**Lidded culture dish with a centre well and a water space**

**Who needs it and why**
- Laboratories keep small pieces of living tissue in about a millilitre of costly medium. In an ordinary dish it dries out.
- They need a clear, sterile, single-use dish with a small well in the middle, water round it and a lid.

**In use**
- Flat growing surface of at least 2.2 cm², to which tissue attaches.
- Seen from below by an inverted microscope: growing surface at most 1.5 mm above the stage, viewing face clear of the bench.
- Carries bought support grids and membranes, 26 to 28 mm across, level with the medium. At most 1.5 ml of medium reaches them.
- At least 7 ml of water, kept apart from the medium.
- Filled to grid height, the well doesn't spill at 10° of tilt. An overfilled well stays off the bench.
- The lid goes on at any rotation, from 1.5 mm off centre. Gas always passes; falling dust doesn't.
- Stacks ten high, level even when set down 3 mm off centre. A wet lid mustn't lift with the dish above.
- A gripper with 4 x 4 mm pads, squeezing with 10 N, can take the closed set from a stack, or the lid alone.

**Limits**
- Closed: at most 65 mm across and 17 mm high.
- Open: fits holders for dishes 54 to 65 mm across the rim and 13 to 20 mm high.
- Empty set: at most 10.5 g.

**Environment**
- 4 to 50 °C, mostly a humid incubator at 37 °C; outside wiped with 70% ethanol.
- Sterilised in its bag by a gamma contractor, about 25 kGy.

**Business**
- 2,000,000 sets a year; a cheap product.
- Made by a clean-room plastics moulder. Tools must open straight, without side slides. No hand assembly.

**Design reasoning**

## What the brief fixes

The height is tight from both sides. Holders want a dish at least 13 mm high, and the closed set may reach 17 mm. I set the rim at 13.6 mm. A 0.5 mm air slot and a 1.1 mm lid top bring the closed set to 15.2 mm.

For the width, I take 54.9 mm over the rim, just above the holders' 54 mm. A 60 mm rim would add about 1.3 g of plastic and bring the set to 10.8 g, over the limit.

The loads are small, apart from the gripper's 10 N. A filled set weighs under 20 g, so nine of them press on the bottom lid with about 1.7 N.

## Parting medium from water

| Option | Result |
|---|---|
| Separate cup set into a plain dish | A third piece. Two 0.9 mm floors and a 0.4 mm bench gap put the sample 2.2 mm up; the limit is 1.5 mm |
| Well in a solid raised ring | The ring is 4.8 mm thick against 0.9 mm elsewhere. Cooling time goes with thickness squared, so about 28 times longer. Adds about 1.8 g: 11.3 g in all |
| **Well in a fold of the floor, open from below** | One piece, nearly even walls, straight pull |

The fold wins. From the middle outwards it forms a cup, a ledge, a lip and a moat.

- **Cup:** 19.0 mm across at the floor, 19.2 mm at the top, 4.3 mm deep. An R0.6 corner leaves a flat 17.8 mm across, or 2.50 cm². It takes 1.25 ml to fill it to the ledge.
- **Ledge:** flat from 21.9 to 28.5 mm across. A 26 mm disc pushed over until it meets the lip's root fillet still rests on the flat all round.
- **Lip:** 4.6 mm above the ledge, with its inner edge at 15 mm radius. At 10° the liquid would rise 15 x tan 10° = 2.64 mm at the lip if its level in the middle stayed put, so the full cup is held. It is the water outside that asks for the rest of the height.
- **Moat:** 9.1 mm between its walls at the floor, corner rounds included. It holds 10.9 ml up to the lip. With 7 ml the water stands 2.9 mm below the lip, whose outside is at 15.7 mm radius. At 10° it rises 15.7 x tan 10° = 2.8 mm there and stays out; with more than about 7.2 ml it wouldn't. A lip 2 mm lower would still hold the medium, but it would stand only 1.0 mm above the water and let it in from about 4° of tilt (1.0 / 15.7). The extra height adds about 0.3 g and thickens the lip's root, which may sink more.

The lip lies 3.4 mm below the rim, so an overfilled well runs into the moat.

## A window near the stage but off the bench

The window is 0.9 mm thick and its underside stands 0.4 mm up, which puts the growing surface at 1.3 mm. A foot ring 48 mm across and 0.8 mm high carries the dish. The moat's underside is also at 0.8 mm, higher than the window, so air can move behind the ring. Three notches, 3 mm wide at their root, cut right through the ring and let air in. Without them a wet lid below could cling by suction.

## A lid that can't seal

| Option | Result |
|---|---|
| Flat lid resting on the rim | Condensate can close the joint |
| Holes in the top | Dust falls straight in |
| **Lid held up on lugs, with a skirt round the rim** | Gas goes up inside the skirt and over the rim; falling dust can't |

Six lugs under the ceiling, set between the centring ribs, leave a slot 0.5 mm high. Round the 52.5 mm bore that is about 165 x 0.5 = 82 mm² of opening, less 3 mm² at the lugs. Three lugs would sit without rocking, but between two of them the lid would be supported only to about 13 mm from its axis. If all ten dishes of a stack step 3 mm the same way, the nine above press 15 mm off the bottom lid's axis. Six lugs support it to 26.7 x cos 30° = 23 mm. Their heights must match closely, or a lid with nothing on it may rock. Under a full, centred stack each lug carries 0.3 N on about 0.3 mm² of rim, or 1 MPa; if only three touch, 2 MPa.

The skirt stands 0.55 mm from the rim bead. Left at that, the lid could slide over until the skirt touched the bead and shut the gap on one side. Six short ribs limit the play to 0.3 mm toward a rib and 0.35 mm between two, so at least 0.2 mm stays open.

The skirt flares by 4.5° to 57.1 mm at the mouth. Mouth and rim both have R0.5 edges. At 1.5 mm off centre these rounds meet on a slope of about 37°, which should slide. The lid has no catch: it lifts off with its own 0.044 N.

## Room for the gripper, and the stack

A skirt down to the bench would hide the dish from a gripper. This one ends 5.7 mm up, so 4 mm pads pass beneath it. They bear on about 3 mm of straight wall above the R2 heel.

The lid's top is flat to 56.7 mm. The 48 mm foot may therefore stand 4.3 mm off centre. A raised locating ring would hold the stack better, but a dish set down beyond its play would ride up on it and tilt. I choose the flat top. Only friction then holds the stack sideways, which isn't settled yet.

## Material, tools and the clear view

Polypropylene is hazy. Polycarbonate is tougher but dearer than a cheap throw-away allows. Crystal polystyrene is clear, cheap and stays clear after gamma. It is brittle; what that asks for is under the weak spots.

| Piece | Material | Process | What it asks of the shape |
|---|---|---|---|
| Dish | Medical polystyrene, clear | Injection moulding; growing face then plasma treated | Walls near 0.9 mm; draft on every standing face; parting at the bead's lower edge, so the rim is rounded and free of flash; gate under the bead, far from the window |
| Lid | Medical polystyrene, clear | Injection moulding | Lugs and ribs tapered along the pull; parting 1 mm above the mouth; gate on a flat 0.2 mm behind the band, out of the way of gloves |

At an assumed 10 s a cycle, one cavity would need about 5,600 hours a year. Four cavities for each piece need 1,400 hours.

There are no bought parts or fasteners. The user supplies the medium.

## From mould to bag

1. Mould both pieces, cut the gates and take the pieces out by robot.
2. Remove static; inspect for flash, specks and short lips.
3. Plasma treat the open dish, so that tissue can attach.
4. Lay the lid on from above, at any rotation.
5. Stack, bag, seal and send for gamma.

## Check against the brief

| Target | Verdict |
|---|---|
| Growing surface 2.2 cm² | Met: 2.50 cm² |
| Tissue attaches | To be tested |
| Surface at most 1.5 mm up, face off the bench | Met: 1.3 mm; 0.4 mm clear |
| Grids 26 to 28 mm, at most 1.5 ml | Met: 1.25 ml |
| Water 7 ml, kept apart | Met at rest: 10.9 ml up to the lip. At 10° of tilt 7 ml rises 2.8 mm at the lip, which stands 2.9 mm above it |
| No spill at 10° | Met at rest, also with 7 ml in the moat: the medium rises at most 2.64 mm at a lip 4.6 mm high; sloshing to be tested |
| Overfill stays off the bench | Met: lip 3.4 mm below the rim |
| Lid on from 1.5 mm off centre, any rotation | Shape allows it; sliding to be tested |
| Gas passes, falling dust doesn't | Met when dry: 0.5 mm slot, at least 0.2 mm at the skirt; with condensate to be tested |
| Ten high, 3 mm off centre | Met: each dish may stand 4.3 mm off. If all ten step 3 mm the same way, the nine above press 15 mm off the bottom lid's axis, inside the 23 mm to which six lugs support it. Rocking of a lid with nothing on it, and the slot under full load, to be tested |
| Wet lid stays down | To be tested |
| Gripper access | Met: 5.7 mm free for 4 mm pads; the lid alone is taken by its 9.5 mm skirt |
| Gripper's 10 N | To be tested |
| Closed 65 x 17 mm | Met: 58.9 x 15.2 mm |
| Holder 54 to 65 mm, 13 to 20 mm high | Met over the bead: 54.9 x 13.6 mm |
| 10.5 g empty | Met: 9.5 g |
| 4 to 50 °C, ethanol wipe, gamma | Resin chosen for it; to be tested |
| Straight-opening tools, no hand assembly | Met as drawn: each piece is drafted both ways from one parting line, and a machine can lay the lid on from above |
| 2,000,000 a year | Four cavities each suffice at the assumed cycle |
| Cheap | Not costed |

Weak spots still open:

- **Cracking:** I estimate that the plastic reaches 0.6 of its strength at a pinch of about 19 N on the lid and 11 N at the open rim. A hand's full force can crack it. The buyer must say what pinch it has to bear; thicker walls have 1.0 g to spare.
- **Grip:** there is no flange. Fingers or jaws too high for the 5.7 mm gap lift only the lid. If hands are to lift the closed set, the lid needs a shorter skirt; that is a question for the buyer.
- **Stack:** a low one should start to slide at about 15° of tilt, an estimate to be tested. A full one rocks on its lugs from about the same tilt, once its water has run to the low side. Carrying stacks calls for a tray that holds their sides, to be agreed with the buyer.
- **Lip root:** at about 1.6 mm it is the thickest section of the dish and may sink. It lies outside the window. If a moulding trial shows sinking, the groove below must reach further into the root.

design.py (build123d, millimetres) builds the pieces and their assembly, and ends with product, the parts list, where each made piece names the folder of its shop programs. Its other words: bodies: what moves as one, the first standing still; joins: how the copies of a body hold; joints: a tree, each at 0 in the pose drawn; after: joints that move first; loose: taken away before the rest moves; stops: copies that meet at the end of a range; order: each copy with the way it comes from, and how far; show: about six seconds of the product at work; prop: only held or worked on; yearly: how many are made in a year; spec: the ratings, loads, sizes and flows of such a product; turn: leaves its place by turning.

FILE: design.py
from math import cos, radians, sin, sqrt, tan

from build123d import *


# Dish; over its rim bead it is the standard face "dish 60"
DISH_D = 54.9
DISH_H = 13.6
WALL = 0.9  # window, floor, side and the lid's skirt
SIDE_DRAFT = 2
BEAD_W = 1.2
BEAD_H = 1.5
HEEL_ROUND = 2
MOAT_FILLET = 1.5
LEAD_IN = 0.5  # the round outside the rim and inside the lid's mouth
EDGE_ROUND = 0.2
ROOT_FILLET = 0.3

# Centre well: a cup, a ledge for a grid or membrane, and a lip against the moat
WINDOW_Z = 0.4  # clear of the bench
CUP_TOP_D = 19.2
CUP_FLOOR_D = 19.0
CUP_DEPTH = 4.3
CUP_FILLET = 0.6
LEDGE_ROUND = 1.4
LEDGE_FILLET = 0.6  # keeps the lip's root near 1.6 thick
LIP_D = 31.4
LIP_W = 0.7
LIP_Z = 10.2  # keeps 7 ml of water out of the well at 10 degrees of tilt
MOAT_DRAFT = 7
MEDIUM_DEPTH = 2.8

# Lid, flat on top out to its edge; its inside is the standard face "dish 60 lid"
LID_D = 58.9
LID_H = 9.5
TOP_WALL = 1.1
LID_DRAFT = 4.5
LID_ROUND = 0.4
LID_FILLET = 0.5  # at the skirt's root, where a pinch bends it
BAND_H = 1  # the band round the mouth, which ends at the parting line
BAND_ROUND = 0.3
GATE_FLAT = 0.2  # the gate breaks off this far behind the band
GATE_FLAT_DRAFT = 1

# Lugs hold the lid off the rim for gas exchange, and ribs centre it
LUGS = 6  # one between each two ribs, to bear a stack that leans to one side
LUG_ANGLE = 30
LUG_H = 0.5
LUG_W = 1
LUG_L = 2.6
LUG_DRAFT = 20
RIBS = 6
RIB_H = 2.6
RIB_D = 1.2
RIB_PLAY = 0.3
RIB_DRAFT = 12

# The foot ring stands on the bench, or in a stack on the flat top of the lid below.
# Its notches let air in, so that a wet lid isn't lifted with it
FOOT_D = 48
FOOT_H = 0.8
FOOT_W = 0.9
FOOT_DRAFT = 15
NOTCHES = 3
NOTCH_W = 3

# The parked lid leans on the rim and the bench, toward BEARING from +x
LEAN = 15.5
BEARING = 37
LIFT = 15  # how far the hand raises it; the closed lid clears the rim after 7.9

DISH_R, LID_R = DISH_D / 2, LID_D / 2
FLOOR_Z = WINDOW_Z + WALL
MOAT_Z = FOOT_H + WALL
LEDGE_Z = FLOOR_Z + CUP_DEPTH
BEAD_Z = DISH_H - BEAD_H
CEILING_Z = LID_H - TOP_WALL
MOUTH_R = LID_R - WALL
SEAT_Z = DISH_H + LUG_H - CEILING_Z  # the skirt's edge on the closed dish


def run(height, draft):
    """How far a drafted face moves sideways over its height."""
    return height * tan(radians(draft))


def half_section(corners):
    """The face through corners (r, z, corner radius)."""
    with BuildSketch() as section:
        Polygon(*[(r, z) for r, z, _ in corners], align=None)
        for r, z, radius in corners:
            if radius:
                fillet(section.vertices().sort_by_distance((r, z, 0))[0], radius)
    return section.sketch


def make_dish():
    bore_r = DISH_R - BEAD_W
    side_r = bore_r + WALL
    bead_step = BEAD_W - WALL
    lip_r = LIP_D / 2
    groove_r, groove_z = lip_r - WALL, LEDGE_Z - WALL
    foot_r, flank = FOOT_D / 2, run(FOOT_H, FOOT_DRAFT)
    underside = [  # the ring round the cup is cored from below
        (0, WINDOW_Z, 0),
        (CUP_FLOOR_D / 2 + WALL, WINDOW_Z, CUP_FILLET + WALL),
        (CUP_TOP_D / 2 + WALL, groove_z, LEDGE_ROUND - WALL),
        (groove_r + run(LIP_Z - groove_z, MOAT_DRAFT), groove_z, ROOT_FILLET),
        (groove_r + run(LIP_Z - FOOT_H, MOAT_DRAFT), FOOT_H, MOAT_FILLET + WALL)]
    foot = [
        (foot_r + flank - FOOT_W, FOOT_H, EDGE_ROUND),
        (foot_r + 2 * flank - FOOT_W, 0, EDGE_ROUND),
        (foot_r, 0, EDGE_ROUND),
        (foot_r + flank, FOOT_H, EDGE_ROUND)]
    side = [
        (side_r - run(DISH_H - FOOT_H, SIDE_DRAFT), FOOT_H, HEEL_ROUND),
        (side_r - run(BEAD_H + bead_step, SIDE_DRAFT), BEAD_Z - bead_step, ROOT_FILLET),
        (DISH_R, BEAD_Z, 0),  # parting line
        (DISH_R - run(BEAD_H, SIDE_DRAFT), DISH_H, LEAD_IN),
        (bore_r, DISH_H, EDGE_ROUND)]
    moat = [
        (bore_r - run(DISH_H - MOAT_Z, SIDE_DRAFT), MOAT_Z, HEEL_ROUND - WALL),
        (lip_r + run(LIP_Z - MOAT_Z, MOAT_DRAFT), MOAT_Z, MOAT_FILLET)]
    well = [
        (lip_r, LIP_Z, EDGE_ROUND),
        (lip_r - LIP_W, LIP_Z, EDGE_ROUND),
        (lip_r - LIP_W - run(LIP_Z - LEDGE_Z, SIDE_DRAFT), LEDGE_Z, LEDGE_FILLET),
        (CUP_TOP_D / 2, LEDGE_Z, LEDGE_ROUND),
        (CUP_FLOOR_D / 2, FLOOR_Z, CUP_FILLET),
        (0, FLOOR_Z, 0)]
    with BuildPart() as dish:
        with BuildSketch(Plane.XZ):
            add(half_section(underside + foot + side + moat + well))
        revolve(axis=Axis.Z)
        with BuildSketch(Plane.XY.offset(FOOT_H)):  # notches in the foot ring
            with PolarLocations(foot_r, NOTCHES):
                Rectangle(NOTCH_W, NOTCH_W)
        extrude(amount=-FOOT_H, taper=-FOOT_DRAFT, mode=Mode.SUBTRACT)
    return dish.part


def make_lid():
    corner_r = MOUTH_R - run(CEILING_Z, LID_DRAFT)
    rib_r = DISH_R - run(BEAD_H - LEAD_IN, SIDE_DRAFT) + RIB_PLAY - run(LUG_H + LEAD_IN, RIB_DRAFT)
    flat_x = LID_R - GATE_FLAT
    inside = [
        (0, CEILING_Z, 0),
        (corner_r, CEILING_Z, LID_FILLET),
        (MOUTH_R, 0, LEAD_IN)]
    outside = [
        (LID_R - run(BAND_H, SIDE_DRAFT), 0, BAND_ROUND),
        (LID_R, BAND_H, 0),  # parting line
        (LID_R - run(LID_H, LID_DRAFT), LID_H, LID_ROUND),
        (0, LID_H, 0)]
    with BuildPart() as lid:
        with BuildSketch(Plane.XZ):
            add(half_section(inside + outside))
        revolve(axis=Axis.Z)
        with BuildSketch(Plane.XY.offset(CEILING_Z)):  # vent lugs
            with PolarLocations(corner_r + LUG_H - LUG_L / 2, LUGS, LUG_ANGLE):
                SlotOverall(LUG_L, LUG_W)
        extrude(amount=-LUG_H, taper=LUG_DRAFT)
        with BuildSketch(Plane.XY.offset(CEILING_Z)):  # centring ribs, which run out into the skirt
            with PolarLocations(rib_r + RIB_D / 2, RIBS, LUG_ANGLE + 180 / RIBS):
                Circle(RIB_D / 2)
        extrude(amount=-RIB_H, taper=RIB_DRAFT)
        with BuildSketch(Plane.XZ):  # gate flat
            Polygon((flat_x, BAND_H), (LID_R + WALL, BAND_H), (flat_x - run(LID_H - BAND_H, GATE_FLAT_DRAFT), LID_H), align=None)
        extrude(amount=LID_R, both=True, mode=Mode.SUBTRACT)
    return lid.part


def make_medium():
    """The liquid that the user puts in the cup."""
    floor_r = CUP_FLOOR_D / 2
    level_r = floor_r + (CUP_TOP_D / 2 - floor_r) * MEDIUM_DEPTH / CUP_DEPTH
    with BuildPart() as medium:
        with BuildSketch(Plane.XZ):
            add(half_section([(0, 0, 0), (floor_r, 0, CUP_FILLET), (level_r, MEDIUM_DEPTH, 0), (0, MEDIUM_DEPTH, 0)]))
        revolve(axis=Axis.Z)
    return medium.part


# Parked, the skirt rests on the rim at two points, and on the bench at its far edge
PARK_Z = (LID_R - BAND_ROUND) * sin(radians(LEAN))
UP_SLOPE = (DISH_H - PARK_Z) / sin(radians(LEAN))
PARK_R = UP_SLOPE * cos(radians(LEAN)) + sqrt((DISH_R - LEAD_IN)**2 - (MOUTH_R + LEAD_IN)**2 + UP_SLOPE**2)
PARKED = Rot(0, 0, BEARING) * Pos(PARK_R, 0, PARK_Z) * Rot(0, LEAN, 0)

# The hand's path for the lid: an arc that levels it and ends over the dish
ARC_RISE = 1 / (2 * tan(radians(LEAN / 2)))
ARC_CENTRE = Vector(PARK_R / 2 + ARC_RISE * (PARK_Z - SEAT_Z), 0, (PARK_Z + SEAT_Z) / 2 - ARC_RISE * PARK_R).rotate(Axis.Z, BEARING)
ARC_AXIS = Vector(0, -1, 0).rotate(Axis.Z, BEARING)

# Where fingers hold the lid's skirt and the dish's wall below it, and the weights in N
SKIRT = Pos(0, run(LID_H / 2, LID_DRAFT) - LID_R, LID_H / 2)
JAW_H, JAW_ROOM = 4, 0.2  # a fingertip or jaw this high passes under the closed skirt; a higher one takes the lid alone
GRIP_Z = SEAT_Z - JAW_ROOM - JAW_H / 2
DISH_GRIP = [0, BEAD_W - WALL + run(DISH_H - GRIP_Z, SIDE_DRAFT) - DISH_R, GRIP_Z]
LID_N, SET_N = 0.044, 0.1
PINCH_N = 10  # a gripper's squeeze; fingers need 1 to 3
ON_LID = {"grip": "Lid-1", "at": (PARKED * Rot(0, 0, -BEARING) * SKIRT).position, "hold": "Dish-1", "source": "worked"}
ACROSS_LID = {**ON_LID, "at": (PARKED * SKIRT).position}
ON_STACK = {"mate": "flat top of the lid below", "grip": "Dish-1", "at": DISH_GRIP, "source": "worked"}

if __name__ == "__main__":
    assembly = Compound(children=[
        Location() * make_dish(),  # Dish-1
        Pos(0, 0, FLOOR_Z) * make_medium(),  # Medium-1
        PARKED * make_lid(),  # Lid-1
    ])

product = {
    "name": "Centre-well organ culture dish 60 x 15",
    "yearly": 2000000,
    "pieces": {
        # The dish is also plasma treated, and the bagged set gamma sterilised; both steps are left out
        "Dish": {"folder": "dish", "material": "PS medical", "finish": "clear"},
        "Lid": {"folder": "lid", "material": "PS medical", "finish": "clear"},
        "Medium": {"bought": "culture medium 0.8 ml", "prop": True, "material": "water", "finish": "#c9c465 plastic", "grams": 0.8}},
    "bodies": {"dish": ["Dish-1", "Medium-1"], "lid": ["Lid-1"]},
    "joins": [["Medium-1", "Dish-1", "rests"]],  # the liquid only lies in the cup, and would flow if tilted
    # At slide 0 the lid is parked (turn 0) or closed on its lugs (turn LEAN).
    # It has no pivot, guide or upper stop, and seats at any rotation; the joint is one path of the hand
    "joints": [{"name": "lid", "type": "turn-slide", "on": "dish", "moves": "lid", "loose": True,
                "at": ARC_CENTRE, "axis": [0, 0, 1], "about": ARC_AXIS,
                "range": {"slide": [0, LIFT], "turn": [0, LEAN]}, "after": {"lid.slide": LIFT, "lid.turn": LEAN}}],
    "stops": [{"joint": "lid.slide", "at": 0, "between": ["Lid-1", "Dish-1"]}],
    "order": [{"put": ["Dish-1"]},
              {"put": ["Medium-1"], "from": [0, 0, 1], "travel": LIFT},
              {"put": ["Lid-1"], "from": [0, 0, 1], "travel": LIFT}],
    "show": [{"move": {"lid.slide": LIFT}, "seconds": 0.7},
             {"move": {"lid.turn": LEAN}, "seconds": 0.9},
             {"move": {"lid.slide": 0}, "seconds": 1.1},
             {"move": {"lid.slide": 0}, "seconds": 0.8},
             {"move": {"lid.slide": LIFT}, "seconds": 0.9},
             {"move": {"lid.turn": 0}, "seconds": 0.9},
             {"move": {"lid.slide": 0}, "seconds": 0.7}],
    "spec": {
        "grams": 10.3,  # with the medium; 9.5 empty
        "mates": [["Dish-1", "dish 60"], ["Lid-1", "dish 60 lid"]],
        "wetted": ["Dish-1", "Lid-1"],  # the lid by condensate only
        "meets": ["water", "ethanol"],  # ethanol only as a 70% wipe of the outside
        "range_c": [4, 50],
        "loads": [{"on": "Dish-1", "newtons": PINCH_N, "way": [0, 1, 0], "at": DISH_GRIP},
                  {"on": "Lid-1", "newtons": PINCH_N, "way": -ARC_AXIS, "at": ACROSS_LID["at"]}],
        # While the lid is parked the user pipettes into well and moat, which moves no piece.
        # The carrying curves are the share of the lid's weight along the arc; the hand bears all of it.
        "acts": [
            {"act": "lift the closed dish off the stack", "from": 0, "to": LIFT, **ON_STACK,
             "by": ["weight"], "curve": [[0, SET_N], [LIFT, SET_N]]},
            {"act": "plate lid off", "joint": "lid.slide", "from": 0, "to": LIFT, **ON_LID,
             "by": [], "curve": [[0, LID_N], [LIFT, LID_N]]},
            {"act": "carry the lid aside to park it", "joint": "lid.turn", "from": LEAN, "to": 0, **ACROSS_LID,
             "by": [], "curve": [[LEAN, 0.008], [0, -0.004]]},
            {"act": "carry the lid back over the dish", "joint": "lid.turn", "from": 0, "to": LEAN, **ACROSS_LID,
             "by": [], "curve": [[0, 0.004], [LEAN, -0.008]]},
            {"act": "plate lid on", "joint": "lid.slide", "from": LIFT, "to": 0, **ON_LID,
             "by": [], "curve": [[LIFT, -LID_N], [0, -LID_N]]},
            {"act": "set the closed dish on the stack", "from": LIFT, "to": 0, **ON_STACK,
             "by": ["weight"], "curve": [[LIFT, -SET_N], [0, -SET_N]]}]},
}
